We build automation equipment for laboratories and small factories and sell it from a catalogue.
We need a six-axis collaborative robot arm with a two-finger gripper and a wrist camera, to pick bottles, cups and boxes from a bench beside people.

1. Volume: 5,000 a year.
2. Payload 5 kg at the tool face. Reach 850 mm from the base axis, with the tool pointing down.
3. Every joint reaches 180°/s. The base and all wrist axes turn at least 540° end to end; the elbow folds at least 140° either way from straight.
4. It returns to a taught point within 0.1 mm.
5. At most 25 kg with gripper and camera, so that two people can set it up.
6. If power fails, the loaded tool sinks no more than 20 mm and the gripper keeps its hold.
7. It senses force and torque at the tool in all six directions.
8. The gripper opens at least 120 mm, lifts 2 kg at the fingertips, and holds both flat and round goods. Customers have no compressed air.
9. Our bench plate has four M8 threads on a 132 mm circle and two opposite 8 mm dowels on the same circle, midway between threads. The tool face follows ISO 9409-1-50-4-M6, with an eight-pin M8 socket beside it.
10. Our control box gives 48 V DC, 5 A on average and 12 A for 2 s, and RS-485. In an emergency stop it cuts the supply after 0.5 s. The cell also offers 24 V and USB.
11. The camera is chosen: 90 x 25 x 25 mm, USB-C, two M3 threads 45 mm apart in its back. It must see the bench past the fingers.
12. The arm is sealed to IP54.
13. A service engineer can exchange one joint with hand tools, without splicing wires.

We have turning, milling, assembly and test in house. Regular suppliers do sheet metal, plastics, rubber, castings, forgings, stampings, extrusions, springs, printed parts, circuit boards, heat treatment and coating.

---

**What the brief asks of each axis**

1. The brief's case is the arm level at full stretch with the tool pointing down. I choose links of 425 and 392.2 mm and a wrist step of 99.7 mm, so the load hangs 917 mm from the shoulder. With estimated masses the shoulder holds 9.81 x (8.1 kg x 0.21 m + 2.9 x 0.62 + 4.2 x 0.88 + 5 x 0.917) = 116 N m. Tilting the wrist 45° carries the load 41 mm farther out and adds about 3 N m.
2. By the same sum the elbow holds about 48 N m. Wrist 1 needs about 12.6 N m with 2.5 kg at the fingertips; wrist 2 needs a little less. The base and wrist 3 mostly accelerate.

**Links that pass each other**

3. With both links in one plane, tubes of 86 and 75 mm would overlap for the first 110 mm when folded 140°. So the upper arm lies 138 mm beside the base axis and the forearm steps back 131 mm. The tubes pass with 131 - 43 - 37.5 = 50.5 mm between them, and the elbow folds 160° either way.
4. The wrist ends 133.3 mm to the side. The tool axis reaches √(917² + 133²) = 927 mm from the base axis.

**Two joint sizes, three of each**

5. Every joint is a T-shaped module: output at one end, cap at the other, fixed port at the side. One size for all six fails. Large modules at the wrists would each add about 2.4 kg, together 60 N m at the shoulder: 176 N m in all. Small ones at the shoulder give 14 N m.
6. Planetary gears waste less power, but 3 arc minutes of backlash is 0.8 mm at 917 mm. I take strain wave gears of 101 to 1 with crossed roller bearings, size 25 and size 14.
7. 180°/s asks for 3,030 rpm; the motors run 3,600 unloaded. The large motor gives 1.85 N m x 101 x 0.65 = 121 N m lasting, against 119 at most. The small one gives 16, and its gear limits it to 14, against 12.6. Peaks are 150 and 28 N m.
8. Each joint has two magnetic encoders, one on the motor and one on the output, so that gear wind-up is measured.

**Wires through a joint that turns twice**

9. Slip rings would wear and would carry up to 12 A. Instead a steel tube, fixed to the output, runs through the hollow motor shaft: 13 mm bore in large joints, 8 mm in small. Loose 48 V and data wires twist in it and plug into each drive board.
10. The jacketed gripper and camera cables would not bear a full turn in so short a tube. They run outside in loops, held by clips and straps.

**Holding when the power goes**

11. A spring lifts a catch into a six-toothed star on the motor shaft. One tooth space is 60°/101 = 0.6° at the output. At full stretch that lowers the tool by 10 mm at the shoulder, 5 at the elbow and 1 at wrist 1: 16 mm if all three fall a whole space. A solenoid holds the catch clear on under 1 W.
12. The star is squeezed between bronze washers and slips at 1.35 N m (small: 0.22), which limits what a sudden stop puts on the gear. That is at least 136 and 22 N m at the joint, above the loads held.

**Seams between modules**

13. Large seams have face teeth under a V clamp, closed by two M5 screws. At 150 N m each of 12 teeth takes 150/0.0433/12 = 290 N. One wider tooth lets the seam close one way only.
14. A clamp takes 13 mm of radius, too much in a 75 mm wrist. There a 66 mm spigot takes eight radial M3 screws: 28/0.033/8 = 106 N each.
15. Rubber rings with lips bridge the turning gaps. Foam, squeezed from 3 to 2 mm, seals each cap.

**Links and tool end**

16. The upper tube is 86 x 4 mm, bored to a 3 mm wall where its ends are bonded. 150 N m bends that wall with 10 MPa, so stiffness sets the size. The forearm is 75 x 3 mm.
17. The tool flange stands on four spokes of 8 x 7 mm with strain gauges. Motor current alone would hide small forces behind gear friction.

**A grip that needs no power**

18. A worm between two bronze sectors drives both fingers, 48 to 1. Its lead angle of 4.4° locks it; plain gears would need a brake. The motor's 0.5 N m gives 0.5 x 48 x 0.46 = 11 N m, or 55 N on each 100 mm finger. At a friction of 0.5 that holds 55 N, against 20 N for 2 kg.
19. Each finger has a sprung knee. Goods near the pads' tips are pinched between nearly parallel pads; goods near the palm unbend the knee and are wrapped.
20. The camera sits on a bent bracket under the gripper's coupling and looks 10° outward.

**Making 5,000 a year**

- Large housings and elbow bend: gravity-cast A356, for sound metal at the clamp lips; seats are machined.
- Small housings, rear plates and encoder guards: pressure die-cast A380, for thin walls and many bosses. This asks for draft and for stock on bored faces.
- Foot, flanges, tube ends, sensor body and gripper base: 6061-T6, turned, then milled or drilled.
- Link tubes: drawn 6061-T6, bored at the ends.
- Clamp halves: forged 42CrMo4. Motor shafts: 42CrMo4, turned and ground.
- Gripper links: milled, with pivot holes reamed in line.
- Caps: moulded PC-ABS. Stars and washers: stamped. Seals: moulded rubber and die-cut foam.
- Bought: gears, motors, bearings, encoder rings, solenoids, lip seals, camera, gripper gearmotor, connectors and screws.

**Assembly and service**

1. Press in the shaft seal and bond the stator. Lower shaft, rotor and rear plate together on guide rods, which keep the magnets off the stator.
2. Fit the gear with its wave generator, press on the front bearing, then fit the output flange with its cable tube.
3. Fit catch, brake hub, board, output encoder and guard. Test the module.
4. Build upward from the foot, feeding wires through before each seam closes. Plug in and fit the caps.
5. Fit coupling, bracket, gripper and outer cables.
6. For service, open the caps, cut the ties, unplug, and undo the seams on either side. The brake's wear parts come off with their hub.

**Check against the brief**

1. Volume: the processes suit 5,000 a year; not costed.
2. Reach: met, 927 mm. Payload: to be tested; 5 kg is within the shoulder's 150 N m peak, but steady lifting at full stretch has no sure margin. The shoulder's lasting torque has only 4% in hand, and 2% with the wrist tilted 45°. So the control keeps the full 5 kg within the brief's 850 mm, 77 mm closer in: 116 - 9.81 x (4.2 + 5) x 0.077 = 109 N m leaves 11%. Its gear's life is figured at 87 N m; constant work at 109 leaves (87/109)³ = 51% of it.
3. Speed: missed by the shoulder when it lifts the full load at 850 mm, otherwise to be tested. That lift takes 109 x 3.14/0.65 = 527 W at the motor shaft, and even a motor of 90% efficiency draws 527/0.9 = 586 W, above the box's 576 W. A question to the buyer: may the control slow this one lift, or can the box give more? Range: met, 720° at the base, 540° at each wrist and ±160° at the elbow. Wrist 1 has its 540° only while wrist 2 points the gripper sideways, away from the arm; then nothing swings farther than about 100 + 105 = 205 mm from wrist 1's axis. As drawn, the fingertips swing √(99.7² + 341²) = 355 mm from it and meet the elbow's housing, which begins at 392 - 58 = 334 mm. Near the ends of a full turn either way the outer cables would bend and twist more than is good for a long life, so the control holds the wrists to ±270°. The loops still hang low, where they can catch a hand, so safe work beside people is missed: before release the loops must be shortened to suit and tested for whether they still catch a hand. Nor is the force of arm and fingers on a person shown: it has to be measured against ISO/TS 15066, and the control's speed and force limits set by it.
4. Repeatability: to be tested.
5. Mass: to be weighed; 21.75 kg by budget, of the 25 allowed. Adding up the pieces gives an estimate of 22.7 kg, which may take up to 9.81 x 0.95 x 0.84 = 8 of the 12 N m that the shoulder has in hand.
6. Power failure: missed. With the tool pointing down, the tooth spaces allow up to 16 of the 20 mm and the star's slip comes on top: even stopped with 210 N m, a fall of 9 mm at the shoulder, with the full load at 850 mm, slips about 9 x 109/(210 - 109) = 10 mm more, which makes 24 mm with the elbow's 5. With the gripper stretched straight out, its tips may sink 23 mm before any slip. A hard slip may put 210 N m on a gear good for 204. Before release, spring-set friction brakes without tooth spaces, which slip before the gear bears 204 N m (small: 36), must replace stars and catches. Their sink has to be worked out and tested, and they cost room, mass and holding power. The model still has the stars and catches, and the outer cable loops not yet shortened. The worm's hold under vibration is to be tested.
7. Force sensing: provided in six directions; to be tested.
8. Gripper: met, 140 mm and 2.5 kg at the fingertips. The full 5 kg holds only at the tool face. Wrapping is to be tested.
9. Bench and tool interfaces: met. The foot has four 8.5 mm holes and, midway between, two opposite 8 mm dowel holes on a 132 mm circle. The tool face has four M6 and a 6 mm dowel hole on 50 mm, a 31.5 mm recess and a 63 mm boss, with the eight-pin M8 socket beside it.
10. Supply and stop: met on voltage and data; the 12 A peak is missed in the shoulder's lift under 3; average current to be tested. The stop within 0.5 s is to be tested, above all when the shoulder swings the full load down at 180°/s and 850 mm: with the masses estimated above it takes 109 + 7.7 kg m² x 3.14/0.5 = 157 N m. That is over the 150 N m peak, which is what the motor can lift; but in a stop the gear's friction helps, so the motor needs less than 157/101 = 1.6 N m of its lasting 1.85. The control must allow the 157 N m in stops; the gear bears 204.
11. Camera: mounting met; view to be tested.
12. IP54: to be tested.
13. Joint exchange: each joint's wires unplug at its board; to be tried with hand tools. The cable clips glued to wrist 2 must be renewed with it.

design.py (build123d, millimetres) builds the pieces and their assembly, and ends with product, the parts list, where each made piece names the folder of its shop programs. Its other words: bodies: what moves as one, the first standing still; joins: how the copies of a body hold; joints: a tree, each at 0 in the pose drawn; stops: copies that meet at the end of a range; loops: pins that close a linkage; couples: gears, screws, belts and cables; followers: pushed along until they touch; springs: their two ends; order: each copy with the way it comes from, and how far; show: about six seconds of the product at work; stands: false if it is held, hung or bolted down; mounted: what a wall, door or bench holds; yearly: how many are made in a year; spec: the ratings, loads, sizes and flows of such a product; drives: what moves each axis; tools: tool points with their payload; harnesses: wires and cables with their ends, holds and runs, cut to length. Part 1 of 4:

FILE: design.py
"""Six-axis collaborative arm, 5 kg and 850 mm, with a two-finger gripper and a wrist camera.

A joint module is drawn about its own axis z, with the output toward -z, the cap toward +z and the side port toward +x.
Its origin is where the port's axis crosses the joint's.
"""
from collections import defaultdict
from functools import cache
from math import acos, asin, atan2, cos, degrees, dist, pi, radians, sin, sqrt, tan
from types import SimpleNamespace

from build123d import *


class Sizes(SimpleNamespace):
    """A named set of sizes."""
    __hash__ = object.__hash__


# ---- Axes
SHOULDER_HEIGHT = 162.5
UPPER_ARM = 425
FOREARM = 392.2
UPPER_ARM_OFFSET = 138
FOREARM_STEP = 131
WRIST_1_OFFSET = 133.3
WRIST_2_OFFSET = 99.7
WRIST_3_OFFSET = 99.6
WRIST_1_LENGTH = WRIST_1_OFFSET - (UPPER_ARM_OFFSET - FOREARM_STEP)
RATIO = 101  # flexspline of 200 teeth held, circular spline of 202 as the output
GEAR_EFFICIENCY = 0.65

# ---- Pose
LEAN = 8  # upper arm, back from upright
RISE = 17  # forearm, up from level
SPIN = 74  # line of the fingers, from +x
FINGER = 15  # finger links, outward from the tool axis

# ---- General
PITCH = {1.6: 0.35, 2.5: 0.45, 3: 0.5, 4: 0.7, 5: 0.8, 6: 1, 8: 1.25}
CLEARANCE = {1.6: 1.8, 2.5: 2.7, 3: 3.4, 4: 4.5, 5: 5.5, 6: 6.6}
COUNTERBORE = {3: 6, 4: 7.5, 6: 10.5}
CAP_HEAD = {1.6: (3, 1.5), 2.5: (4.5, 2), 3: (5.5, 2.5), 4: (7, 3), 5: (8.5, 4), 6: (10, 5)}  # ISO 4762: head, key
LEAD_IN, PIN_EDGE = 0.5, 0.3
SLIP = 0.04  # taken off a spigot
BOND = 0.05  # taken off a bonded seat
TIGHT = 0.02  # taken off the reamed hole of a pressed pin
PRESS = 0.03  # interference of the cam on the motor shaft
FLOAT = 0.02  # play of a ball bearing's outer ring, of the brake hub and of a shoulder screw
JOURNAL_PLAY = 0.01  # of the cable tube in its ball bearing and encoder ring, g5
PILOT = 0.01  # play of the circular spline in the output flange: with the front bearing's, the cam is 0.015 off centre at most
BEARING_FIT = 0.012  # interference of a ball bearing's seat, k5
LIP_SQUEEZE = 0.25  # of a seal's lip on its track
STOCK, GRAVITY_STOCK = 0.5, 1.2  # on the machined faces of pressure and gravity die castings
CORE_DRAFT = 1.3
RIM_SLOPE = 23

# ---- Toothed V-clamp connection of the large joints, under the flat ring
FLANK = 30
CLAMP_SEAT = 6  # joint plane to each shoulder
LIP_R, LIP_EDGE, NECK_R, THROAT_R = 46.5, 2.5, 43.5, 40
TEETH, TOOTH_WIDTH, TOOTH_HEIGHT, HOLLOW_DEPTH, FACE_GAP = 12, 6, 1.6, 1.9, 0.2
KEY_WIDTH, FLANGE_KEY, FOOT_KEY, PORT_KEY = 9, 15, 105, 195  # one wider tooth, at these angles, lets a seam close one way only
CLAMP_R, CLAMP_BORE_R, CLAMP_GROOVE_R, CLAMP_WIDTH, CLAMP_GAP, CLAMP_EDGE = 57, 44, 46.8, 11.6, 2, 1.8
CLAMP_SCREW_R, CLAMP_HEAD_SEAT, CLAMP_HEAD_ROOM, CLAMP_THREAD = 51.5, 6, 8.7, 10.5  # the M5 screws are tightened to 4 N m: 4 kN

# ---- Spigot connection with radial M3 screws, under the flat ring
COLLAR, COLLAR_R, SPIGOT_R, SEAM_SCREWS = 8, 36, 33, 8
SEAM_GAP = 0.5  # between a collar or clamp and the housing that turns against it
SINK_D, SINK_BELOW = 6.72, 0.2  # ISO 10642 M3

# ---- Seam seals: each flat ring bridges its gap, and runs with a lip on a track turned on the housing's end
TRACK, TRACK_R = 2.4, 56.5  # the small track has the collar's radius
RING_WALL, RING_LIP, RING_END_PLAY = 1, 0.7, 0.2
RING_GRIP = 0.4  # flat rings are drawn as moulded, this far under their seats
RING_LIP_R = TRACK_R - RING_GRIP - LIP_SQUEEZE  # the clamp stretches the large ring by its grip, and the lip with it
SMALL_BAND = COLLAR + SEAM_GAP + TRACK
WEAR_WALL, WEAR_WIDTH, WEAR_SPLIT = 0.5, 9, 1
GUIDE_WIDTH, GUIDE_WALL = 4, 1  # wear ring on a large output flange

# ---- Joint modules
LARGE = Sizes(
    name="Large", r=58, port_r=56, port=62, end=64, track_r=TRACK_R, blend=5, rim=37, wall=3, throat=THROAT_R, stock=GRAVITY_STOCK,
    cap_top=69, cap_round=20, cap_post=45,
    gear=25, gear_r=55, spline_r=42.5, pitch_r=32, race_r=43, gear_face=-59, spline=9.5, ring_face=-49, brim=3, seat=-26,
    bolts=12, bolt=4, bolt_r=51, bolt_length=30, out_r=36, out_length=12, out_grip=6,
    bulkhead=7, seal=(32, 42, 5), bearing=6805, bearing_size=(25, 37, 7), inner_ring=28.8, preload_strip=0.6, cam_bore=28,
    motor_torque=1.85, gear_average=140, peak=150, stator=80, stack=20, winding=5, stator_bore=58, stator_rim=2, rotor_bore=46, sleeve_r=44, shaft_bore=20,
    tube=16, tube_bore=13, tube_seat=7, tube_seal=(16, 22, 3), tube_bearing=6802, journal=15, guard_bore=24, tube_ring=17.9,
    plate=4, plate_r=46, post_r=47, pillar=49, plate_screw=38, catch_r=31, tie_posts=((42.5, -10),),
    hub=30, hub_flange=40, friction=40, brake_strip=0.5, clip=(1.5, 28.6, 3.5, 5, 4.2), magnet=(19.5, 34.5), read_r=13.5,
    board_r=51, board_flat=44, bridge_r=22, socket_r=31, port_sockets=((26, -25), (35, -28), (27.85, 0)))
SMALL = Sizes(
    name="Small", r=37.5, port_r=37, port=46.5, end=44.7, track_r=COLLAR_R, blend=4.5, rim=26, wall=2.5, throat=31.5, stock=STOCK,
    cap_top=54, cap_round=10, cap_post=40,
    gear=14, gear_r=35, spline_r=25, pitch_r=17.8, race_r=26.5, gear_face=-45, spline=6.5, ring_face=-36.5, brim=2.5, seat=-21.5,
    bolts=8, bolt=3, bolt_r=32, bolt_length=20, out_r=22, out_length=12, out_grip=7,
    bulkhead=5, seal=(22, 28, 4), bearing=6803, bearing_size=(17, 26, 5), inner_ring=19.9, preload_strip=0.4, cam_bore=19,
    motor_torque=0.25, gear_average=14, peak=28, stator=50, stack=8, winding=4, stator_bore=35, stator_rim=1.6, rotor_bore=26, sleeve_r=27.5, shaft_bore=12,
    tube=10, tube_bore=8, tube_seat=4.5, tube_seal=(10, 14, 3), tube_bearing=6800, journal=10, guard_bore=19, tube_ring=12.9,
    plate=3, plate_r=28, post_r=29, pillar=43, plate_screw=23, catch_r=25, tie_posts=((25, -4.5), (25, 4.5)),
    hub=22, hub_flange=32, friction=30, brake_strip=0.25, clip=(1.2, 21, 2.8, 4.2, 3.6), magnet=(15, 29), read_r=11.25,
    board_r=33, board_flat=26, bridge_r=16.5, socket_r=22, port_sockets=((21.5, -13.5), (21.5, 10), (21.5, 0)))
TUBE_SOCKETS, SOCKET_SPREAD = 120, 25  # the sockets of the wires that pass the tube, from the port
for s in (LARGE, SMALL):
    s.floor = s.seat + s.bulkhead
    s.gear_thread = s.bulkhead + 1.5
    s.stack_z = s.floor + 1 + s.winding
    s.sleeve_top = s.stack_z + s.stack + s.winding + 3
    s.deck = s.sleeve_top + s.plate  # upper face of the rear plate
    s.front_bearing = s.gear_face - 1 - s.bearing_size[2]
    s.rear_bearing = s.sleeve_top - 1.5
    s.tube_z = s.front_bearing - 0.5 - s.tube_seat
    s.star_r = s.catch_r - 4
    s.sockets = {ref: (at, 90) for ref, at in zip(("J1", "J3", "J5"), s.port_sockets)}  # place and turn: power, data, motor
    for ref, side in (("J2", -1), ("J4", 0), ("J7", 1)):  # power, data, fused power
        s.sockets[ref] = (tuple(Vector(s.socket_r, 0).rotate(Axis.Z, TUBE_SOCKETS + side * SOCKET_SPREAD))[:2], TUBE_SOCKETS + 90)
WRIST_1_SKIRT = WRIST_1_LENGTH - WRIST_2_OFFSET
POSTS = (60, 180, 300)  # the cap's standoffs and screws, from the port
for s in (LARGE, SMALL):  # beside each standoff stands a pillar of the rear plate, and beside that a screw of the plate
    s.pillars, s.plate_screws = ([first + a - POSTS[0] for a in POSTS] for first in (s.pillar, s.plate_screw))
RIB, RIB_THREAD, LUG_R, POST_ROOM, SEAM_THREAD, LEAD_NOTCH = 6.5, 8, 4.5, 3.5, 6, 8
CATCH_ANGLE = 240
PRELOAD_GAP = 1  # its wave spring holds the motor shaft on the front bearing, against the wave generator's pull toward the cap
FLANGE_HUB_R, SPLINE_PILOT = 24, 4
SMALL_HUB_R, SMALL_FLOOR = 28, SMALL.tube_z - 1.7  # the face of a small output flange, in which its screws are sunk

# ---- Brake, encoders and board: heights above the rear plate, alike in both sizes
HUB_COLLAR, CLIP_TOP, BRAKE_GAP, WASHER, STAR = 3.5, 6.6, 1.5, 0.5, 1.5
STAR_Z = CLIP_TOP + BRAKE_GAP + WASHER
HUB_FLANGE = STAR_Z + STAR + WASHER
# The star slips at 1.35 (small: 0.22) N m. The loaded arm turns the motor with 0.8 (0.09) N m, and a slipping star puts 136 to 210 (22 to 34) N m on the gear.
STAR_TEETH, STAR_TOOTH = 6, 6
CATCH_Z, CATCH_STROKE, CATCH_D, CATCH_FLANGE, CATCH_LIP, CATCH_LENGTH, CATCH_BORE_DEPTH = 5.6, 3, 7, 12, 2, 8.9, 7.9
CATCH_PIN, CATCH_PIN_LENGTH, CATCH_PIN_SEAT, CATCH_BOSS, CATCH_BOSS_R, CATCH_LUG_R = 5, 16, 3, 4.6, 4.6, 6.3
CATCH_SPRING_D, CATCH_SPRING_WIRE, CATCH_SPRING_COILS, CATCH_SPRING_FREE = 10.6, 0.5, 4.5, 10.7  # 0.29 N set, 0.7 N released; catch and plunger weigh 0.03 N
# The motor first backs the star off the catch. The solenoid then gets 48 V for 0.1 s, and is held at 65% by PWM: 0.7 W, and 85 C in a joint of 60 C.
# So warm, it pulls in with 0.63 N and holds with 1.07 N.
SOLENOID, SOLENOID_SCREW, SOLENOID_SCREWS = (11, 14, 15), 1.6, 10
CATCH_TIP, CATCH_TIP_LENGTH = 6.4, 1.4  # passes between the heads of the solenoid's screws
BOARD_Z, BOARD, BOARD_HOLE, BOARD_NOTCH = 18, 1.6, 4.05, 7.4
BOARD_TOP = BOARD_Z + BOARD
# Each encoder is a steel-backed ring with two tracks of 32 and 31 pole pairs, whose field dies away within a pole's width of 1.5 (small: 1.28).
# The output ring runs true within 0.02. What that leaves is mapped over one turn against the motor's encoder, at the module's test and after service.
MAGNET, MAGNET_PILOT, ENCODER_CHIP, ENCODER_GAP, ENCODER_HUB = 1.5, 0.6, 0.9, 0.4, 5
MOTOR_RING_Z = BOARD_Z - ENCODER_CHIP - ENCODER_GAP - MAGNET
OUTPUT_RING_Z = BOARD_Z + BOARD + ENCODER_CHIP + ENCODER_GAP
SHAFT_TOP = MOTOR_RING_Z - 0.5
SET_SCREW, HUB_SCREWS, SHAFT_FLAT, TUBE_FLAT, TUBE_FLAT_LENGTH = 6, (135, 225), 0.5, 0.35, 5
HUB_SCREW_Z = (HUB_FLANGE + MOTOR_RING_Z) / 2
ENCODER_SCREW_Z = OUTPUT_RING_Z + MAGNET + ENCODER_HUB / 2
TIE_POST, TIE_POST_R, TIE_Z = 14.5, 2, 12
HEAT_WALL_X, THERMAL_PAD, TRANSISTOR, PAD_SQUEEZE = 36, (5, 43, 1.5), 1, 0.5  # under the large board's row of transistors
HEAT_WALL = BOARD_Z - TRANSISTOR - THERMAL_PAD[2] + PAD_SQUEEZE
# Board and guard sit on the rear plate's pillars, located by three shoulder screws in reamed holes. The cap's standoffs touch none of the three.
SHOULDER, SHOULDER_LENGTH, SHOULDER_THREAD, SHOULDER_NECK = 4, 16, 7, 1.5
PILLAR_R, PILLAR_BORE, PILLAR_THREAD = 3.4, 3, 10.5
GUARD_Z, GUARD, GUARD_ARM, GUARD_LEG_R, GUARD_WALL, GUARD_BRIM, GUARD_TOP, GUARD_DRAFT, TUBE_BEARING = 28, 3.6, 4.6, 3.9, 2, 1.2, 37, 2.5, 5
GUARD_SLOT = 0.6  # three radial slots centre the guard on its shoulder screws, whatever their spacing
TUBE_TOP = GUARD_Z + TUBE_BEARING
EYE, EYE_BORE, EYE_WALL, EYE_FLANGE = 10, 7, 1.5, 2  # the grommet through which the wires leave the tube
BRIDGE_ANGLE, BRIDGE, BRIDGE_SPAN = 195, 2.4, 5  # the guard's bridge for their tie
for s in (LARGE, SMALL):
    s.cap_boss = s.cap_post - s.plate
    s.guard_r = s.guard_bore / 2 + GUARD_WALL

# ---- Caps
CAP_WALL, CAP_DRAFT, CAP_INSET, CAP_LIP, CAP_LIP_HEIGHT, CAP_POCKET = 2, 2.5, 0.8, 1.4, 4.8, 7
CAP_LAP, CAP_PLAY = 1.2, 0.15  # the lip laps over the housing's rim, which takes a knock from the side
GASKET, GASKET_GAP, GASKET_WIDTH, GASKET_PLAY = 3, 2, 3.2, 0.4  # self-adhesive closed-cell EPDM foam in a rebate of the cap, squeezed by a third

# ---- Foot
FOOT_R, FOOT_SKIRT, FOOT_CONE, FOOT_TOP_R = 74.5, 12, 80, 57
FOOT_HEIGHT = SHOULDER_HEIGHT - LARGE.end - CLAMP_SEAT
FOOT_BOLT_R, FOOT_HOLE, FOOT_DOWEL, FOOT_DOWEL_DEPTH = 66, 8.5, 8, 10
SCALLOP_Z, SCALLOP_R, SCALLOP_FLARE = 14, 8.5, 35  # takes an ISO 7089 washer for M8
HOLLOW_R, HOLLOW_TOP_R, CEILING, CEILING_WALL = 53, 49, 68, 8
RELIEF_R, RELIEF_DEPTH, RELIEF_LOBE, CABLE_NOTCH = 67, 10, 13, 10
BASE_CABLE, GLAND_LENGTH = 7, 21
GROMMET_AT, GROMMET, GROMMET_FLANGE, GROMMET_SQUEEZE, GROMMET_BARB = 66.6, 7.8, 2, 0.4, 0.8

# ---- Tubes and elbow bend
UPPER_R, UPPER_WALL, UPPER_SEAT_R, UPPER_FLARE, UPPER_LAP = 43, 4, 40, 22, 30
FORE_R, FORE_WALL, FORE_SEAT_R, FORE_FLARE, FORE_LAP, WRIST_LAND = 37.5, 3, 35, 12, 25, 4
LINK_DOWEL, LINK_DOWEL_LENGTH, LINK_DOWEL_Z, LINK_NOTCH = 3, 6, 3, 3.5  # clocks each bonded end in a notch of its tube, on the far side
ELBOW_R, ELBOW_PORT, ELBOW_PORT_R, ELBOW_SPIGOT_R, ELBOW_WALL, ELBOW_SCREWS = 56, 66, 43.5, 39.5, 5.5, 12
ELBOW_FACE = FOREARM_STEP - LARGE.end - CLAMP_SEAT
# Sections of the bend, fanned about its inner corner: angle, distance of the inner edge, length, width
ELBOW_ROWS = [(0, 10, 112, 112), (7, 10, 111, 110), (16, 10, 109, 104), (30, 10, 105, 95), (45, 10, 100, 90),
              (60, 10.5, 93.5, 88), (75, 11.2, 88.5, 87), (84, 11.5, 87.3, 87), (90, 11.5, 87, 87)]
UPPER_START = LARGE.port + CLAMP_SEAT
UPPER_LENGTH = UPPER_ARM - 2 * (UPPER_START + UPPER_FLARE)
FORE_START = ELBOW_PORT + COLLAR + FORE_FLARE
FORE_LENGTH = FOREARM - SMALL.port - COLLAR - WRIST_LAND - FORE_START

# ---- Tool end; z = 0 is the tool face, to ISO 9409-1-50-4-M6
TOOL_BOSS_R, TOOL_BOSS, TOOL_BOLT_R, TOOL_RECESS, TOOL_RECESS_DEPTH, TOOL_DOWEL, TOOL_THREAD = 31.5, 6.5, 25, 31.5, 6.2, 6, 8.5
TOOL_BACK = SMALL.end + SEAM_GAP - WRIST_3_OFFSET
TOOL_PLATE, TOOL_GAP, TOOL_SEAL_Z, TOOL_SEAL = 14, 0.3, -10.5, (60, 2)
SEAL_GROOVE, SEAL_GROOVE_R = 1.4 * TOOL_SEAL[1], TOOL_BOSS_R + TOOL_GAP - 0.8 * TOOL_SEAL[1]
# The spokes' roots see 90 MPa at the wrists' peak of 28 N m and yield at 75 N m, twice the torque at which the wrists' brakes slip.
SPOKE_Z, SPOKE_HEIGHT, SPOKE_WIDTH, SENSOR_HUB_R, SENSOR_RIM_R, SENSOR_ROOM_R = -25, 8, 7, 16.5, 25.5, 32
SENSOR_BOLT_R, SENSOR_PILOT, SENSOR_THREAD, WINDOW_ROUND = 12, 12, 7.2, 2.5
TOOL_POST_R, TOOL_POST, TOOL_POSTS, TOOL_BOARD_R, TOOL_BOARD_FLAT = 28.5, 5, (0, 90, 180), 31.6, 22
SOCKET_Z, SOCKET_SEAT, TOOL_HEADER = -34, 36.5, (0, 8)
TOOL_TIE, TOOL_TIE_HOLE, TOOL_TIE_PITCH = (7, 0), 2.8, 6  # two holes in the tool board take a cable tie
GAUGE, GAUGE_R, FOIL, GAUGE_HEADER, GAUGE_HEADER_R, GAUGE_HEADER_ANGLE = 3.6, 20.25, 0.3, (2.5, 12.7), 27.5, 225
TOOL_PINS = ("TOOL_A", "TOOL_B", "DI1", "DI0", "+24V", "DO1", "DO0", "GND")

# ---- Gripper mount: adapter, camera bracket and coupling lie on the tool face, under its four M6
ADAPTER, ADAPTER_SKIRT, ADAPTER_PLAY = 2, 6, 0.2  # its skirt covers the 63 boss, and stays clear of the sensor's body
BRACKET, COUPLING, COUPLING_WEB, COUPLING_SEAT, COUPLING_BORE, COUPLING_PILOT = 3, 10, 6, 4, 24, 4
GRIPPER_R, GRIPPER_SPIGOT, GRIPPER_SPIGOT_DEPTH, GRIPPER_SPIGOT_PLAY = 37.5, 71, 3, 0.2
COUPLING_Z = ADAPTER + BRACKET
GRIPPER_Z = COUPLING_Z + COUPLING - GRIPPER_SPIGOT_DEPTH
TOOL_SCREWS = (45, 135, 225, 315)
TOOL_DOWEL_LENGTH, TOOL_DOWEL_SEAT, DOWEL_SLOT, DOWEL_SLOT_DEPTH = 14, 6, 8, 3.3  # the coupling's spigot centres; the dowel only clocks it, in a blind radial slot

# ---- Gripper; x is the way the fingers open
GRIPPER_SCREWS, GRIPPER_SCREW_SEAT = [(x, y) for x in (-14, 14) for y in (-28.5, 28.5)], 38.5
GRIPPER_BASE, GRIPPER_HEAD, HEAD_EDGE, KNUCKLE = 42, 29, 1.5, 12
PALM, PALM_Z = (25, 25, 3), 85
HEAD_OUTLINE = [(34, GRIPPER_BASE), (43, 55), (36, 66), (16, PALM_Z)]
GLAND_SLANT, GLAND_SEAT, GLAND_POCKET, GLAND_BORE_DEPTH = 35, (0, -31, 33), 16, 17
TOOL_GLAND, TOOL_GLAND_THREAD, TOOL_GLAND_LENGTH, TOOL_GLAND_KEY = 8, 5, 14, 11
KNUCKLE_AT, LINK_AT, LINK = (30.5, 55), (12.5, 61.5), 100
PIVOT, PIN, FINGER_PIN, LINK_PIN, LINK_PIN_SEAT = 5, 4.96, 28, 12, 7  # the pins are ground under size, and run with 0.04 of play in a fitted bush
# A spring holds each outer link on its stop. Work that reaches the last 17 of the pads presses it there, and is pinched with parallel pads.
# Work that lies nearer the palm unbends the knee, and the tips wrap round it.
KNEE, STOP_PIN, KNEE_TRAVEL = (27, 17), (20, 26), 30
STOP_R, STOP_ANGLE, CRANK_ANGLE = dist(KNEE, STOP_PIN), degrees(atan2(STOP_PIN[1] - KNEE[1], STOP_PIN[0] - KNEE[0])), degrees(atan2(KNEE[1], KNEE[0]))
KNEE_WIRE, KNEE_COIL_R, KNEE_COILS, KNEE_PITCH, KNEE_LEGS, KNEE_PRELOAD, KNEE_ROOM = 1.3, 4, 4, 1.4, (5.5, 11), 32, 7.5  # 0.15 N m on the stop
COIL_SHIFT = 0.8  # its legs push the coil along the crank, against the knee's pin
COIL_AT = Vector(KNEE) + polar(COIL_SHIFT, CRANK_ANGLE)
TO_STOP = Vector(STOP_PIN) - COIL_AT
KNEE_WIND = 360 * KNEE_COILS + 180 + CRANK_ANGLE - degrees(atan2(TO_STOP.Y, TO_STOP.X) + acos((KNEE_COIL_R + (PIN + KNEE_WIRE) / 2) / TO_STOP.length))
KNEE_RISE = KNEE_PITCH * KNEE_WIND / 360
BUSH, BUSH_LENGTH = 7, 5
TOE_IN = 0.5  # the pads meet at their tips first
TIP_PIVOT = tuple((Vector(KNUCKLE_AT) - Vector(LINK_AT)).rotate(Axis.Z, -TOE_IN))[:2]
FINGER_WIDTH, LINK_R, FORK_WIDTH, FORK_DEPTH, CARRIER, SIDE_PLAY = 27, 6, 39.4, 32, 15, 0.2
KNUCKLE_SLOT, CARRIER_SLOT, FORK_RUN_OUT = STOP_PIN[1] + 12, LINK - 18, 42
CARRIER_FACE, CARRIER_BACK, CARRIER_TOP, TIP_SCREWS = -0.5, 7, 38, (21, 32)
TIP, TIP_FROM, TIP_TO, PAD, PAD_PINCH = 5, 10, 71, 1.5, 0.3
OPENING = 140
PAD_X = LINK_AT[0] + CARRIER_FACE - TIP - PAD - TIP_TO * sin(radians(TOE_IN))
FINGER_SHUT, FINGER_OPEN = (degrees(asin((half - PAD_X) / LINK)) for half in (-PAD_PINCH, OPENING / 2))

# ---- Gripper drive: board and gearmotor in the base, and in the head a worm between the knuckles' two sectors
ROOM_R, ROOM_FLAT, ROOM_CORNER, ROOF_Z = 33.5, 25, 8.5, 33
MOTOR_D, MOTOR_LENGTH, MOTOR_PILOT, MOTOR_PILOT_HEIGHT, MOTOR_BOLT_R, MOTOR_THREAD, MOTOR_SCREW_SEAT = 40, 21, 18, 1, 16, 6, 38.5
MOTOR_SHAFT, MOTOR_SHAFT_LENGTH, MOTOR_SHAFT_INSIDE, MOTOR_LEADS_Z = 6, 9, 8, 28
HEAD_SCREWS, HEAD_THREAD = [(x, y) for x in (-25, 25) for y in (-10.3, 10.3)], 8
BOARD_POSTS, BOARD_POST = [(x, y) for x in (-18.5, 18.5) for y in (-19.5, 19.5)], 25
GRIPPER_BOARD, CORE_NOTCH = (46, 47), (12, 6)  # the cable's cores come through the notch, and the motor's leads round the edge
MODULE, WORM_RATIO, PRESSURE_ANGLE, BACKLASH = 1, 48, 20, 0.08  # one start, right-handed; worm and sector each give this backlash
WHEEL_R, WORM_LEAD = MODULE * WORM_RATIO / 2, pi * MODULE
WORM_R = KNUCKLE_AT[0] - WHEEL_R
LEAD_ANGLE = degrees(atan2(MODULE, 2 * WORM_R))  # 4.4 degrees: it locks itself, and keeps the grip without power
WORM_FROM, WORM_HUB, WORM_NECK, WORM_THREAD, WORM_SCREW, WORM_SCREW_LENGTH = 35, 8, 10, 16, 4, 5
WORM_SCREW_Z = WORM_FROM + WORM_HUB / 2
THRUST_BEARING, THRUST_RING, THRUST_BEAD, THRUST_Z = (8, 22, 7), 12.5, 0.6, 75.5  # a 608 under the palm, with both rings bonded, takes the worm's thrust of 920 N either way
COLUMN, WINDOW_TOP, HEAD_PILOT = 13, 76.5, 3  # the head's middle, which holds the worm
LEDGE_X, LEDGE_Z, SECTOR_WAY, TAIL_RUN_OUT = 22, 64, 9, 8.5  # wide open, each knuckle's tail lies on a ledge either side of its sector, and the drive finds its zero
SECTOR, SECTOR_TEETH, SECTOR_ANGLE, SECTOR_HUB_R, DRIVE_PIN_R = 8, 9, 199, 6, 12
SECTOR_STAGGER = 90 / WORM_RATIO  # a quarter pitch: turned over, the second sector meets the worm's other side half a pitch further on
SECTOR_POCKET, SECTOR_POCKET_Z = (58, 10), 34.2  # in the base's roof; it also holds the grease
KNUCKLE_HUB_R, KNUCKLE_EYE_R, KNUCKLE_TAIL_R, SECTOR_PLAY = 8, 5.8, 4.8, 0.1

# ---- Camera and outer cables
CAMERA, CAMERA_EDGE, CAMERA_BACK, CAMERA_TILT = (90, 25, 25), 11, 13, 10  # its back slopes off to the outer edge, and it looks a little away from the fingers
CAMERA_SCREWS, CAMERA_THREAD, CAMERA_HOLE = 45, 4, 3.6  # two M3 in its back
CAMERA_SCREW_Y = (CAMERA_BACK - CAMERA[1]) / 2
BRACKET_LEG, BRACKET_WIDTH, BRACKET_HEAD, BRACKET_BEND, BRACKET_DROP, BRACKET_FOOT = 48, 40, (56, 12), 4, 94, 15
BRACKET_TIE, BRACKET_TIE_HOLE = (-13, 52), 5  # for the tie that takes the pull off the camera's plug
STRAP, STRAP_WALL, STRAP_TAIL = 4.8, 1.3, 16
OUTER_CABLES = CAMERA_CABLE, GRIPPER_CABLE = 3.5, 4
CABLE_PITCH, CABLE_LIFT = GRIPPER_CABLE + 0.1, GRIPPER_CABLE / 2 + 0.1
FORE_STRAPS, FORE_CLIP, UPPER_STRAP = (122, 285), 170, 198
TABLE_CABLES = (50, 330)  # where the cables reach the table
CLIP_HEIGHT, CLIP_WALL, CLIP_BASE, CLIP_LENGTH = 8, 2.4, 1.5, 16
LOOP_CLIP_Z, LOOP_CLIP_SLANT, LOOP_CLIP_LENGTH = 20, 50, 10  # on the gripper's far side, where the camera cable's loop begins
WRIST_CLIPS = ((0, 170, 180), (-33, 180, 0))  # behind wrist 2: place along its axis, angle from its port, and turn of the clip

UP = (Align.CENTER, Align.CENTER, Align.MIN)
DOWN = (Align.CENTER, Align.CENTER, Align.MAX)
ALONG_X = Rot(0, 90, 0)
FLIP = Rot(180, 0, 0)


# ======== Features that several pieces share

def slope(angle):
    return tan(radians(angle))


def polar(r, angle, z=0):
    return (r * cos(radians(angle)), r * sin(radians(angle)), z)


def C(size=LEAD_IN):
    """Marks a corner of an outline as chamfered."""
    return lambda corner: chamfer(corner, size)


def R(size):
    """Marks a corner of an outline as rounded."""
    return lambda corner: fillet(corner, size)


def outline(*points, plane=Plane.XZ):
    """A sketch through points (u, v), each with an optional C() or R(); on XZ it is a half section (r, z)."""
    with BuildSketch(plane) as sketch:
        with BuildLine():
            Polyline([p[:2] for p in points], close=True)
        make_face()
        for u, v, treat in (p for p in points if len(p) == 3):
            treat(sketch.vertices().sort_by_distance((u, v, 0))[0])
    return sketch.sketch


def turned(half_section):
    with BuildPart() as piece:
        revolve(half_section)
    return piece.part


def ring_section(bore, outside, height, z=0):
    return outline((bore / 2, z), (outside / 2, z), (outside / 2, z + height), (bore / 2, z + height))


def drill(d, depth):
    Cylinder(d / 2, depth, align=DOWN, mode=Mode.SUBTRACT)


def tap(d, depth):
    """A blind thread, with its core hole three pitches deeper."""
    drill(d, depth)
    drill(d - PITCH[d], depth + 3 * PITCH[d])


def radial(r, z, count):
    """Places round a cylinder, looking outward."""
    return [Rot(0, 0, (k + 0.5) * 360 / count) * Pos(r, 0, z) * ALONG_X for k in range(count)]


def sink():
    """Seat of a countersunk M3 screw in a collar."""
    mouth, hole = SINK_D / 2 + SINK_BELOW, CLEARANCE[3] / 2
    add(turned(outline((0, -4), (hole, -4), (hole, hole - mouth), (mouth + 0.1, 0.1), (0, 0.1))), rotation=(0, 0, 45), mode=Mode.SUBTRACT)


def clamp_flank(r):
    """How far the flank of a V lip lies from the joint plane."""
    return LIP_EDGE + (LIP_R - r) * slope(FLANK)


def clamp_lip(plane, way, face=0):
    """Points of a V lip from its face back to the shoulder; way is the side of the joint plane on which the piece lies."""
    root = clamp_flank(NECK_R)
    return [(LIP_R, plane + way * face), (LIP_R, plane + way * LIP_EDGE), (NECK_R, plane + way * root), (NECK_R, plane + way * CLAMP_SEAT)]


def tooth_widths(key):
    """The width of each face tooth, by its angle."""
    return {(key + k * 360 // TEETH) % 360: TOOTH_WIDTH if k else KEY_WIDTH for k in range(TEETH)}


def face_tooth(width, plane, height, above, inner, outer):
    """A tooth that hangs below a joint plane; deeper and longer, it is a hollow."""
    half = lambda z: width / 2 + z * slope(FLANK)
    flank = outline((-half(-height), plane - height), (half(-height), plane - height), (half(above), plane + above), (-half(above), plane + above), plane=Plane.YZ)
    with BuildPart() as tooth:
        extrude(flank, outer + 1, dir=(1, 0, 0))
        revolve(ring_section(2 * inner, 2 * outer, 10, plane - 5).rotate(Axis.Z, 180), mode=Mode.INTERSECT)
    return tooth.part


def teeth(plane, key):
    return [face_tooth(width, plane, TOOTH_HEIGHT, FACE_GAP, THROAT_R, LIP_R).rotate(Axis.Z, angle) for angle, width in tooth_widths(key).items()]


def hollows(plane, key):
    return [face_tooth(width, plane, HOLLOW_DEPTH, 1, THROAT_R - 1, LIP_R + 1).rotate(Axis.Z, angle) for angle, width in tooth_widths(key).items()]


def rim_plane(s, above=0):
    return Plane((0, 0, s.rim), x_dir=(1, 0, slope(RIM_SLOPE)), z_dir=(-slope(RIM_SLOPE), 0, 1)).offset(above)


def rim_top(s):
    return s.rim + s.r * slope(RIM_SLOPE)


def posts(s, z):
    return [polar(s.post_r, a, z) for a in POSTS]


def pillars(s, z):
    return [polar(s.plate_r, a, z) for a in s.pillars]


def plate_screws(s, z):
    return [polar(s.plate_r, a, z) for a in s.plate_screws]


# ======== Foot

def foot_section():
    shoulder = FOOT_HEIGHT - CLAMP_SEAT
    return outline((0, CEILING), (HOLLOW_TOP_R, CEILING, R(6)), (HOLLOW_R, 0), (FOOT_R, 0, C()), (FOOT_R, FOOT_SKIRT, R(12)),
                   (FOOT_TOP_R, FOOT_CONE, R(40)), (FOOT_TOP_R, shoulder), *clamp_lip(FOOT_HEIGHT, -1)[::-1], (THROAT_R, FOOT_HEIGHT),
                   (THROAT_R, CEILING + CEILING_WALL, R(2)), (0, CEILING + CEILING_WALL))


def scallop_outline():
    """The pocket round a foot bolt, on +x."""
    tip, mouth = FOOT_BOLT_R - SCALLOP_R / sin(radians(SCALLOP_FLARE)), FOOT_R + 2
    half = (mouth - tip) * slope(SCALLOP_FLARE)
    return outline((tip, 0, R(SCALLOP_R)), (mouth, -half), (mouth, half), plane=Plane.XY)


def relief_outline():
    """The recess under the foot, with a lobe left round each bolt and dowel."""
    with BuildSketch() as relief:
        Circle(RELIEF_R)
        with Locations(*[polar(FOOT_BOLT_R + 2, a) for a in (0, 45, 135, 180, 225, 315)]):
            Circle(RELIEF_LOBE, mode=Mode.SUBTRACT)
        fillet([v for v in relief.vertices() if abs(Vector(v).length - RELIEF_R) < 0.01], 8.5)
    return relief.sketch


def make_foot():
    with BuildPart() as foot:
        revolve(foot_section())
        add(hollows(FOOT_HEIGHT, FOOT_KEY), mode=Mode.SUBTRACT)
        for angle in (45, 135, 225, 315):
            extrude(Pos(0, 0, SCALLOP_Z) * Rot(0, 0, angle) * scallop_outline(), FOOT_HEIGHT, dir=(0, 0, 1), mode=Mode.SUBTRACT)
        with PolarLocations(FOOT_BOLT_R, 4, 45):
            Hole(FOOT_HOLE / 2)
        extrude(relief_outline(), RELIEF_DEPTH, dir=(0, 0, 1), mode=Mode.SUBTRACT)
        with Locations(Pos(FOOT_BOLT_R, 0, 0) * FLIP, Pos(-FOOT_BOLT_R, 0, 0) * FLIP):
            drill(FOOT_DOWEL, FOOT_DOWEL_DEPTH)
            drill(FOOT_DOWEL - 0.2, FOOT_DOWEL_DEPTH + 1)
        with Locations((0, FOOT_R, 0)):
            Box(CABLE_NOTCH, 20, RELIEF_DEPTH, align=UP, mode=Mode.SUBTRACT)
        Hole(16 / 2)  # M16 x 1.5 for the gland
    return foot.part


def make_cable_grommet():
    """Snaps into the foot's notch from within and grips the base cable; its flange takes a pull."""
    waist, flange, barb = (CABLE_NOTCH / 2 + more for more in (GROMMET_SQUEEZE / 2, GROMMET_FLANGE, GROMMET_BARB))
    side = [(flange, -GROMMET_FLANGE), (flange, 0), (waist, 0), (waist, GROMMET), (barb, GROMMET), (CABLE_NOTCH / 2 - LEAD_IN, GROMMET + GROMMET_FLANGE)]
    with BuildPart() as grommet:
        extrude(outline(*side, *[(-x, z) for x, z in side[::-1]]), RELIEF_DEPTH / 2, both=True)
        Hole(BASE_CABLE / 2)
    return grommet.part


# ======== Housings

@cache
def housing_skin(s, end, port, rim=0):
    """Barrel and side port, blended, under the slanted rim."""
    with BuildPart() as skin:
        Cylinder(s.r, 2 * (end + s.r), rotation=(0, 0, 180))
        with BuildSketch(Plane(ALONG_X)):
            Circle(s.port_r)
        extrude(amount=2 * s.r)
        fillet([e for e in skin.edges() if e.geom_type not in (GeomType.CIRCLE, GeomType.LINE)], s.blend)
        split(bisect_by=rim_plane(s, rim), keep=Keep.BOTTOM)
        split(bisect_by=Plane.XY.offset(-end))
        split(bisect_by=Plane.YZ.offset(port), keep=Keep.BOTTOM)
    return skin.part


def wall_r(s, z):
    """The barrel's inside radius above the bulkhead."""
    return s.r - s.wall - (rim_top(s) - z) * slope(CORE_DRAFT)


@cache
def cap_room(s):
    """The room under the cap and round the stator's sleeve, less six ribs: three take the cap's standoffs, three the rear plate's screws."""
    top, deck = rim_top(s) + 2, s.sleeve_top + s.stock
    lean = (deck - s.floor) * slope(2)
    with BuildPart() as room:
        revolve(outline((0, top), (0, deck), (s.sleeve_r, deck), (s.sleeve_r + lean, s.floor, R(1)), (wall_r(s, s.floor), s.floor, R(1)), (wall_r(s, top), top)).rotate(Axis.Z, 180))
        rib = outline((-RIB / 2, deck), (RIB / 2, deck), (RIB / 2 + lean / 2, s.floor - 1), (-RIB / 2 - lean / 2, s.floor - 1), plane=Plane.YZ)
        for angle in (*POSTS, *s.plate_screws):
            extrude(rib.rotate(Axis.Z, angle), s.r, dir=polar(1, angle), mode=Mode.SUBTRACT)
        low = s.stack_z + s.stack
        notch = outline((-LEAD_NOTCH / 2, low, R(1)), (LEAD_NOTCH / 2, low, R(1)), (LEAD_NOTCH / 2 + 1, deck + 1), (-LEAD_NOTCH / 2 - 1, deck + 1), plane=Plane.YZ)
        extrude(notch, s.sleeve_r + 2, dir=(1, 0, 0))  # way out for the motor's leads
    return room.part


@cache
def port_room(s):
    """The port's throat: shut off from the gear, open toward the cap."""
    mouth = s.port + COLLAR + 2
    with BuildPart() as room:
        revolve(ALONG_X * outline((0, 0), (s.throat - s.stock - s.port * slope(CORE_DRAFT), 0), (s.throat - s.stock + (mouth - s.port) * slope(CORE_DRAFT), mouth), (0, mouth)), Axis.X)
        ledge = s.floor + 2
        revolve(outline((0, -s.r), (s.r + 1, -s.r), (s.r + 1, ledge - 1), (wall_r(s, ledge), ledge), (wall_r(s, s.r), s.r), (0, s.r)).rotate(Axis.Z, 180), mode=Mode.SUBTRACT)
    return room.part


def bore_section(s, end):
    """All that is bored along the joint's axis: seats of gear, seal and stator, and the rear plate's face."""
    _, seal, width = s.seal
    stator, relief, face = s.stator / 2 + BOND / 2, s.stator / 2 - s.stator_rim / 2, s.plate_r + LUG_R + 0.7
    return outline((0, -end), (s.gear_r + LEAD_IN, -end), (s.gear_r, LEAD_IN - end), (s.gear_r, s.seat), (seal / 2, s.seat, C()), (seal / 2, s.seat + width),
                   (seal / 2 - 2, s.seat + width), (seal / 2 - 2, s.floor), (relief, s.floor, R(1)), (relief, s.stack_z), (stator, s.stack_z),
                   (stator, s.sleeve_top, C()), (face, s.sleeve_top), (face, s.sleeve_top + 2), (0, s.sleeve_top + 2))


def port_section(s):
    """The machined end of the port, about its own axis."""
    if s is LARGE:
        return outline((THROAT_R, UPPER_START), *clamp_lip(UPPER_START, -1), (THROAT_R, s.port))
    return outline((SPIGOT_R, s.port), (COLLAR_R, s.port), (COLLAR_R, s.port + COLLAR), (SPIGOT_R, s.port + COLLAR, C()))


def track_section(s, end):
    """What is turned off the housing's end, to leave the flat ring's track."""
    return outline((s.track_r - 0.2, -end), (s.r + 1, -end), (s.r + 1, TRACK - end), (s.track_r, TRACK - end), (s.track_r, LEAD_IN - end))


def housing(s, end):
    with BuildPart() as case:
        add(housing_skin(s, end, s.port))
        add(cap_room(s), mode=Mode.SUBTRACT)
        add(port_room(s), mode=Mode.SUBTRACT)
        revolve(bore_section(s, end), mode=Mode.SUBTRACT)
        revolve(track_section(s, end).rotate(Axis.Z, 180), mode=Mode.SUBTRACT)
        revolve(ALONG_X * port_section(s), Axis.X)
        with Locations(*[Pos(polar(s.bolt_r, (k + 0.5) * 360 / s.bolts, s.seat)) * FLIP for k in range(s.bolts)]):
            tap(s.bolt, s.gear_thread)
        with Locations(*posts(s, s.sleeve_top), *plate_screws(s, s.sleeve_top)):
            tap(3, RIB_THREAD)
        if s is LARGE:
            add([ALONG_X * h for h in hollows(UPPER_START, PORT_KEY)], mode=Mode.SUBTRACT)
        else:
            with Locations(*[ALONG_X * at for at in radial(COLLAR_R, s.port + COLLAR / 2, SEAM_SCREWS)]):
                sink()
    return case.part


def make_large_housing():
    return housing(LARGE, LARGE.end - SEAM_GAP)


def make_small_housing():
    return housing(SMALL, SMALL.end)


def make_long_housing():
    return housing(SMALL, SMALL.end + WRIST_1_SKIRT)


# ======== Caps

def cap_body(s, out, top, edge):
    """A drafted dome that meets the slanted rim at out beyond the barrel, all round."""
    side = lambda z: s.r + out - (z - s.rim) * slope(CAP_DRAFT)
    shift = s.r * slope(RIM_SLOPE) * slope(CAP_DRAFT)
    return Pos(shift, 0, 0) * turned(outline((0, 0), (side(0), 0), (side(top), top, R(edge)), (0, top)))


def cap_notches(s, width, z):
    """Three drafted slots that run outward from the cap screws."""
    with BuildPart() as notch:
        with BuildSketch(Plane.XY.offset(z)):
            with Locations((s.post_r + 10, 0)):
                SlotCenterToCenter(20, width)
        extrude(amount=s.cap_top + 1 - z, taper=-CAP_DRAFT)
    return [notch.part.rotate(Axis.Z, a) for a in POSTS]


@cache
def cap_outside(s):
    with BuildPart() as lip:
        add(cap_body(s, CAP_LIP, 2 * s.cap_top, 1))
        split(bisect_by=rim_plane(s, CAP_LIP_HEIGHT), keep=Keep.BOTTOM)
        fillet(lip.faces().sort_by(Axis.Z)[-1].edges(), 1.2)
    with BuildPart() as cap:
        add(cap_body(s, -CAP_INSET, s.cap_top, s.cap_round))
        add(lip.part)
        add(cap_notches(s, CAP_POCKET, s.deck + s.cap_boss + CAP_WALL), mode=Mode.SUBTRACT)
    return cap.part


@cache
def cap_inside(s):
    with BuildPart() as room:
        add(cap_body(s, -CAP_INSET - CAP_WALL, s.cap_top - CAP_WALL, s.cap_round - CAP_WALL))
        add(cap_notches(s, CAP_POCKET + 1.6 * CAP_WALL, s.deck + s.cap_boss), mode=Mode.SUBTRACT)
    return room.part


@cache
def cap_rebate(s):
    """The seat of the gasket and of the housing's rim, inside the cap's lip."""
    with BuildPart() as rebate:
        add(cap_body(s, CAP_PLAY, 2 * s.cap_top, 1))
        split(bisect_by=rim_plane(s, GASKET_GAP), keep=Keep.BOTTOM)
        split(bisect_by=rim_plane(s, -2 * CAP_LAP))
    return rebate.part


def cap(s):
    with BuildPart() as shell:
        add(cap_outside(s))
        split(bisect_by=rim_plane(s, -CAP_LAP))
        add(cap_rebate(s), mode=Mode.SUBTRACT)
        add(cap_inside(s), mode=Mode.SUBTRACT)
        with Locations(*posts(s, s.deck + s.cap_boss + CAP_WALL)):
            drill(CLEARANCE[3], CAP_WALL)
    return shell.part


def make_large_cap():
    return cap(LARGE)


def make_small_cap():
    return cap(SMALL)


def gasket(s):
    with BuildPart() as ring:
        with BuildSketch():
            for r, mode in ((s.r - GASKET_PLAY, Mode.ADD), (s.r - GASKET_PLAY - GASKET_WIDTH, Mode.SUBTRACT)):
                Ellipse(r / cos(radians(RIM_SLOPE)), r, mode=mode)
        extrude(amount=GASKET)
    return ring.part


def make_large_gasket():
    return gasket(LARGE)


def make_small_gasket():
    return gasket(SMALL)


# ======== Seams

def clamp_section():
    flank, half = clamp_flank, CLAMP_WIDTH / 2
    return outline((CLAMP_BORE_R, -half), (CLAMP_R, -half, C(CLAMP_EDGE)), (CLAMP_R, half, C(CLAMP_EDGE)), (CLAMP_BORE_R, half), (CLAMP_BORE_R, flank(CLAMP_BORE_R)),
                   (CLAMP_GROOVE_R, flank(CLAMP_GROOVE_R)), (CLAMP_GROOVE_R, -flank(CLAMP_GROOVE_R)), (CLAMP_BORE_R, -flank(CLAMP_BORE_R)))


def clamp_head_seat():
    """The seat of the screw's head, open to the outside."""
    with BuildSketch(Plane.XZ.offset(-CLAMP_HEAD_SEAT)) as seat:
        SlotCenterPoint((CLAMP_R, 0), (CLAMP_SCREW_R, 0), CLAMP_HEAD_ROOM)
    return seat.sketch


def make_clamp_half():
    with BuildPart() as clamp:
        revolve(clamp_section())
        split(bisect_by=Plane((0, CLAMP_GAP / 2, 0), z_dir=(0, 1, 0)))
        extrude(clamp_head_seat(), CLAMP_R, dir=(0, 1, 0), mode=Mode.SUBTRACT)
        with Locations(Pos(CLAMP_SCREW_R, CLAMP_R, 0) * Rot(-90, 0, 0)):
            drill(CLEARANCE[5], CLAMP_R)
        with Locations(Pos(-CLAMP_SCREW_R, CLAMP_GAP / 2, 0) * Rot(90, 0, 0)):
            tap(5, CLAMP_THREAD)
    return clamp.part


def make_large_flat_ring():
    """Stretched over the clamp. One lip hooks round it and seals on the fixed shoulder; the other, on +z, runs on the track, wherever that lies within 0.7."""
    seat, side, hook, end = CLAMP_R - RING_GRIP, CLAMP_WIDTH / 2, CLAMP_SEAT + LIP_SQUEEZE, CLAMP_SEAT + TRACK - RING_END_PLAY
    return turned(outline((seat, CLAMP_EDGE - side), (seat - CLAMP_EDGE, -side), (seat - CLAMP_EDGE, -hook), (LARGE.port_r, -hook), (LARGE.r, -side),
                          (LARGE.r, end), (RING_LIP_R + LIP_SQUEEZE, end), (RING_LIP_R, end - RING_LIP / 2), (seat, end - 2 * RING_LIP)))


def make_small_flat_ring():
    """Rides on the PTFE ring, with a lip at each edge: one on the collar, one on the track."""
    end = SMALL_BAND / 2 - RING_END_PLAY
    side = [(COLLAR_R + WEAR_WALL, end - RING_LIP), (COLLAR_R - RING_GRIP, end - RING_LIP / 2), (COLLAR_R - RING_GRIP, end), (SMALL.r, end)]
    return turned(outline(*side, *[(r, -z) for r, z in side[::-1]]))


def make_elbow_flat_ring():
    return turned(ring_section(2 * (ELBOW_PORT_R - RING_WALL - RING_GRIP), 2 * ELBOW_PORT_R, COLLAR, -COLLAR / 2))


def wear_ring(r, wall, width):
    """A PTFE strip rolled to inside radius r, with its ends WEAR_SPLIT degrees apart."""
    with BuildPart() as strip:
        revolve(ring_section(2 * r, 2 * (r + wall), width, -width / 2), revolution_arc=360 - WEAR_SPLIT)
    return strip.part


GUIDE_R = LARGE.gear_r - GUIDE_WALL - 0.05
GUIDE_Z = -LARGE.end + 1.2 + GUIDE_WIDTH / 2


def make_large_wear_ring():
    return wear_ring(GUIDE_R, GUIDE_WALL, GUIDE_WIDTH - 0.2)


def make_small_wear_ring():
    return wear_ring(COLLAR_R, WEAR_WALL, WEAR_WIDTH)


# ======== Output side of a module

def flange_inside(s):
    """Points of an output flange from the circular spline's pilot in to the cable tube's seat."""
    seat, top = (s.bearing_size[1] + FLOAT) / 2, s.gear_face
    return [(s.spline_r, top + SPLINE_PILOT, C()), (s.spline_r, top), (s.pitch_r, top), (s.pitch_r, top - 1), (seat, top - 1, C(0.3)), (seat, s.front_bearing),
            (seat - 1.5, s.front_bearing), (seat - 2, s.front_bearing - 0.5), (s.tube / 2, s.front_bearing - 0.5, C(0.3)), (s.tube / 2, s.tube_z), (s.tube_bore / 2, s.tube_z)]

def large_flange_section(face=FACE_GAP):
    s, plane = LARGE, -LARGE.end - CLAMP_SEAT
    rim, low, high, nose = s.gear_r - 0.3, GUIDE_Z - GUIDE_WIDTH / 2, GUIDE_Z + GUIDE_WIDTH / 2, s.tube_z - 1.5
    step = [(FLANGE_HUB_R, plane + face)] if face > 0 else []
    return outline(*flange_inside(s), (s.tube_bore / 2, nose, R(1.2)), (s.tube / 2 + 4, nose), (FLANGE_HUB_R, plane - TOOTH_HEIGHT), *step, *clamp_lip(plane, 1, face),
                   (rim, -s.end), (rim, low), (GUIDE_R, low), (GUIDE_R, high), (rim, high), (rim, s.gear_face + SPLINE_PILOT, C()))


def small_flange_section(skirt=0):
    s, shoulder = SMALL, -SMALL.end - SEAM_GAP - skirt
    rim, nose = s.gear_r - 0.3, shoulder - COLLAR
    hub = [(SMALL_HUB_R, SMALL_FLOOR, R(1.5)), (SMALL_HUB_R, nose, C())] if skirt else [(SMALL_HUB_R, SMALL_FLOOR, C()), (SMALL_HUB_R, nose)]
    return outline(*flange_inside(s), (s.tube_bore / 2, SMALL_FLOOR, R(1.2)), *hub, (SPIGOT_R - SLIP / 2, nose, C()), (SPIGOT_R - SLIP / 2, shoulder + 0.2),
                   (rim, shoulder + 0.2), (rim, s.gear_face + SPLINE_PILOT, C()))


def output_flange(s, half_section, skirt=0):
    with BuildPart() as flange:
        revolve(half_section)
        with Locations((0, 0, s.gear_face - s.out_grip)):
            with PolarLocations(s.out_r, s.bolts):
                drill(COUNTERBORE[s.bolt], 10)
                Hole(CLEARANCE[s.bolt] / 2)
        if s is LARGE:
            add(teeth(-s.end - CLAMP_SEAT, FLANGE_KEY))
        else:
            with Locations(*radial(SPIGOT_R, -s.end - SEAM_GAP - COLLAR / 2 - skirt, SEAM_SCREWS)):
                tap(3, SEAM_THREAD)
    return flange.part


def make_large_output_flange():
    return output_flange(LARGE, large_flange_section())


def make_small_output_flange():
    return output_flange(SMALL, small_flange_section())


def make_long_output_flange():
    return output_flange(SMALL, small_flange_section(WRIST_1_SKIRT), WRIST_1_SKIRT)


def cable_tube_section(s, stock=0):
    """The grease seal runs on the tube; one end has a bonding seat, the other a ground journal for encoder ring and ball bearing."""
    seat, journal, top, ring = (s.tube - BOND) / 2, (s.journal - JOURNAL_PLAY) / 2 + stock, s.deck + TUBE_TOP, s.deck + BOARD_Z
    body = [(s.tube / 2, s.front_bearing), (s.tube / 2, ring), (journal, ring + BOARD)] if s.tube > s.journal else [(journal, s.front_bearing)]
    return outline((s.tube_bore / 2, s.tube_z), (seat, s.tube_z, C(0.4)), (seat, s.front_bearing - 0.5), *body, (journal, top, C(0.3)), (s.tube_bore / 2, top, R(0.5)))


def cable_tube(s):
    with BuildPart() as tube:
        revolve(cable_tube_section(s))
        with Locations((-s.journal / 2, 0, s.deck + ENCODER_SCREW_Z)):
            Box(2 * TUBE_FLAT, s.tube, TUBE_FLAT_LENGTH, mode=Mode.SUBTRACT)  # clocks the encoder
    return tube.part


def make_large_cable_tube():
    return cable_tube(LARGE)


def make_small_cable_tube():
    return cable_tube(SMALL)


# ======== Motor shaft, rear plate and brake

def shaft_seats(s):
    """Diameter, start and end of the ground seats: front bearing, wave generator, seal, rear bearing and brake hub."""
    bore, _, width = s.bearing_size
    journal, cam_end = bore + BEARING_FIT, s.gear_face + s.spline
    return [(journal, s.front_bearing, s.gear_face - 1), (s.cam_bore + PRESS, s.gear_face - 1, cam_end), (s.seal[0], cam_end, s.floor),
            (journal, s.rear_bearing, s.rear_bearing + width), (bore - FLOAT, s.rear_bearing + width, s.deck + SHAFT_TOP)]


def shaft_section(s, stock=0):
    _, (cam, cam_end), (seal, _), (journal, journal_end), (hub, top) = ((d / 2 + stock, end) for d, _, end in shaft_seats(s))
    rotor, rotor_z, rotor_end = (s.rotor_bore - BOND) / 2, s.stack_z - 2, s.stack_z + s.stack + 2
    pocket, pocket_end = s.tube_seal[1] / 2, s.front_bearing + s.tube_seal[2] + LEAD_IN
    return outline((pocket, s.front_bearing, C(0.3)), (journal, s.front_bearing, C()), (journal, s.gear_face - 1), (cam, s.gear_face - 1, C(0.3)), (cam, cam_end),
                   (seal, cam_end, C()), (seal, rotor_z - 2, R(1)), (rotor + 1.5, rotor_z - 2), (rotor + 1.5, rotor_z), (rotor, rotor_z, R(0.4)), (rotor, rotor_end, C()),
                   (s.cam_bore / 2, rotor_end, R(0.5)), (s.cam_bore / 2, s.rear_bearing), (journal, s.rear_bearing), (journal, journal_end), (hub, journal_end + LEAD_IN), (hub, top, C(0.3)),
                   (s.shaft_bore / 2, top), (s.shaft_bore / 2, pocket_end), (pocket, pocket_end))


def shaft_flat(s):
    """How far the flats for the brake hub's set screws lie from the axis."""
    return s.bearing_size[0] / 2 - SHAFT_FLAT


def motor_shaft(s):
    with BuildPart() as shaft:
        revolve(shaft_section(s))
        with Locations(*[Rot(0, 0, a) * Pos(shaft_flat(s) + 1, 0, s.deck + HUB_FLANGE) for a in HUB_SCREWS]):
            Box(2, s.hub, SHAFT_TOP, align=UP, mode=Mode.SUBTRACT)
    return shaft.part


def make_large_motor_shaft():
    return motor_shaft(LARGE)


def make_small_motor_shaft():
    return motor_shaft(SMALL)


def plate_bore_points(s):
    """Points of the rear bearing's pocket, from its mouth up through the lip."""
    seat, lip = (s.bearing_size[1] + FLOAT) / 2, s.rear_bearing + s.bearing_size[2] + PRELOAD_GAP
    return [(seat, s.rear_bearing, C(0.3)), (seat, lip), (s.inner_ring / 2 + 1.2, lip), (s.inner_ring / 2 + 1.2, lip + 1.5)]


def plate_hub_section(s):
    boss, pilot, top = s.bearing_size[1] / 2 + 2.5, s.stator / 2, plate_bore_points(s)[-1][1]
    return outline(*plate_bore_points(s), (boss, top, R(1)), (boss + 0.3, s.deck, R(1)), (pilot, s.deck), (pilot, s.rear_bearing, C(0.3)))


def plate_outline(s):
    """Flats clear the cap's standoffs; each of three lugs carries a screw and a pillar."""
    with BuildSketch() as plate:
        Circle(s.plate_r)
        with PolarLocations(s.post_r, len(POSTS), POSTS[0]):
            Rectangle(2 * POST_ROOM, s.plate_r, mode=Mode.SUBTRACT)
        for screw, post in zip(plate_screws(s, 0), pillars(s, 0)):
            SlotCenterPoint((Vector(screw) + post) / 2, post, 2 * LUG_R)
        fillet([v for v in plate.vertices() if Vector(v).length < s.plate_r + 0.01], 1)
    return plate.sketch


def pillar(height):
    root, foot = PILLAR_R + BOARD_Z * slope(CORE_DRAFT), LUG_R - 0.2
    return turned(outline((0, -1), (foot, -1), (foot, 0), (root, 0, R(0.45)), (root - height * slope(CORE_DRAFT), height), (0, height)))


def peg(r, height, draft):
    return turned(outline((0, 0), (r, 0), (r - height * slope(draft), height, R(0.5)), (0, height)))


def heat_wall():
    """Takes the transistors' 3.6 W through a gap pad to the housing, for a rise of 20 K, and stands between the star and the wires."""
    lean = 2 * HEAT_WALL * slope(CORE_DRAFT)
    with BuildPart() as wall:
        with BuildSketch():
            RectangleRounded(THERMAL_PAD[0] + lean, THERMAL_PAD[1] + lean, 1.5)
        extrude(amount=HEAT_WALL, taper=CORE_DRAFT)
        with BuildSketch():
            RectangleRounded(THERMAL_PAD[0] + lean + 2, THERMAL_PAD[1] + lean + 2, 2.5)
        extrude(amount=-1)  # lies in the plate
        fillet(wall.faces().filter_by(Plane.XY).sort_by(Axis.Z)[1].inner_wires()[0].edges(), 0.8)
    return wall.part


def plate_bosses(s, stock=0):
    """What is cast on the rear plate: the board's pillars, the boss that holds the catch pin, the seat of its spring, posts for the wires' ties, and the heat wall."""
    return [*[Pos(at) * pillar(BOARD_Z + stock) for at in pillars(s, s.deck)],
            Pos(polar(s.catch_r, CATCH_ANGLE, s.deck)) * peg(CATCH_BOSS_R, CATCH_BOSS, 2 * CORE_DRAFT),
            Pos(polar(s.catch_r, CATCH_ANGLE, s.sleeve_top)) * peg(CATCH_LUG_R, s.plate, 2 * CORE_DRAFT),
            *[Pos(*at, s.deck) * peg(TIE_POST_R, TIE_POST, CORE_DRAFT) for at in s.tie_posts], *([Pos(HEAT_WALL_X, 0, s.deck) * heat_wall()] if s is LARGE else [])]


def rear_plate(s):
    with BuildPart() as plate:
        extrude(Pos(0, 0, s.sleeve_top) * plate_outline(s), s.plate, taper=CORE_DRAFT * 2)
        Hole(s.stator / 2 - 1)
        revolve(plate_hub_section(s))
        add(plate_bosses(s))
        with Locations(*plate_screws(s, s.deck)):
            Hole(CLEARANCE[3] / 2)
        with Locations(*pillars(s, s.deck + BOARD_Z)):
            tap(3, PILLAR_THREAD)
            drill(SHOULDER - 0.2, PILLAR_BORE + 0.5)
            drill(SHOULDER, PILLAR_BORE)
        with Locations(polar(s.catch_r, CATCH_ANGLE, s.deck)):
            Hole((CATCH_PIN - TIGHT) / 2)
    return plate.part


def make_large_rear_plate():
    return rear_plate(LARGE)


def make_small_rear_plate():
    return rear_plate(SMALL)


def make_thermal_pad():
    with BuildPart() as pad:
        with BuildSketch():
            RectangleRounded(*THERMAL_PAD[:2], 1.2)
        extrude(amount=THERMAL_PAD[2])
    return pad.part


def brake_hub_section(s):
    bore, nose, groove, pilot = s.bearing_size[0] / 2, s.rear_bearing + s.bearing_size[2] - s.deck, s.clip[1] / 2, (s.magnet[1] + BOND) / 2
    low, high, rim = CLIP_TOP - s.clip[0], CLIP_TOP + 0.1, MOTOR_RING_Z + MAGNET_PILOT
    return outline((bore, nose, C(0.3)), (s.inner_ring / 2, nose), (s.inner_ring / 2, HUB_COLLAR - 1), (s.hub / 2, HUB_COLLAR), (s.hub / 2, low), (groove, low), (groove, high),
                   (s.hub / 2, high), (s.hub / 2, HUB_FLANGE), (s.hub_flange / 2, HUB_FLANGE), (s.hub_flange / 2, rim), (pilot, rim, C(0.2)), (pilot, MOTOR_RING_Z), (bore, MOTOR_RING_Z))


def hub_screws(r):
    return [Rot(0, 0, a) * Pos(r, 0, HUB_SCREW_Z) * ALONG_X for a in HUB_SCREWS]
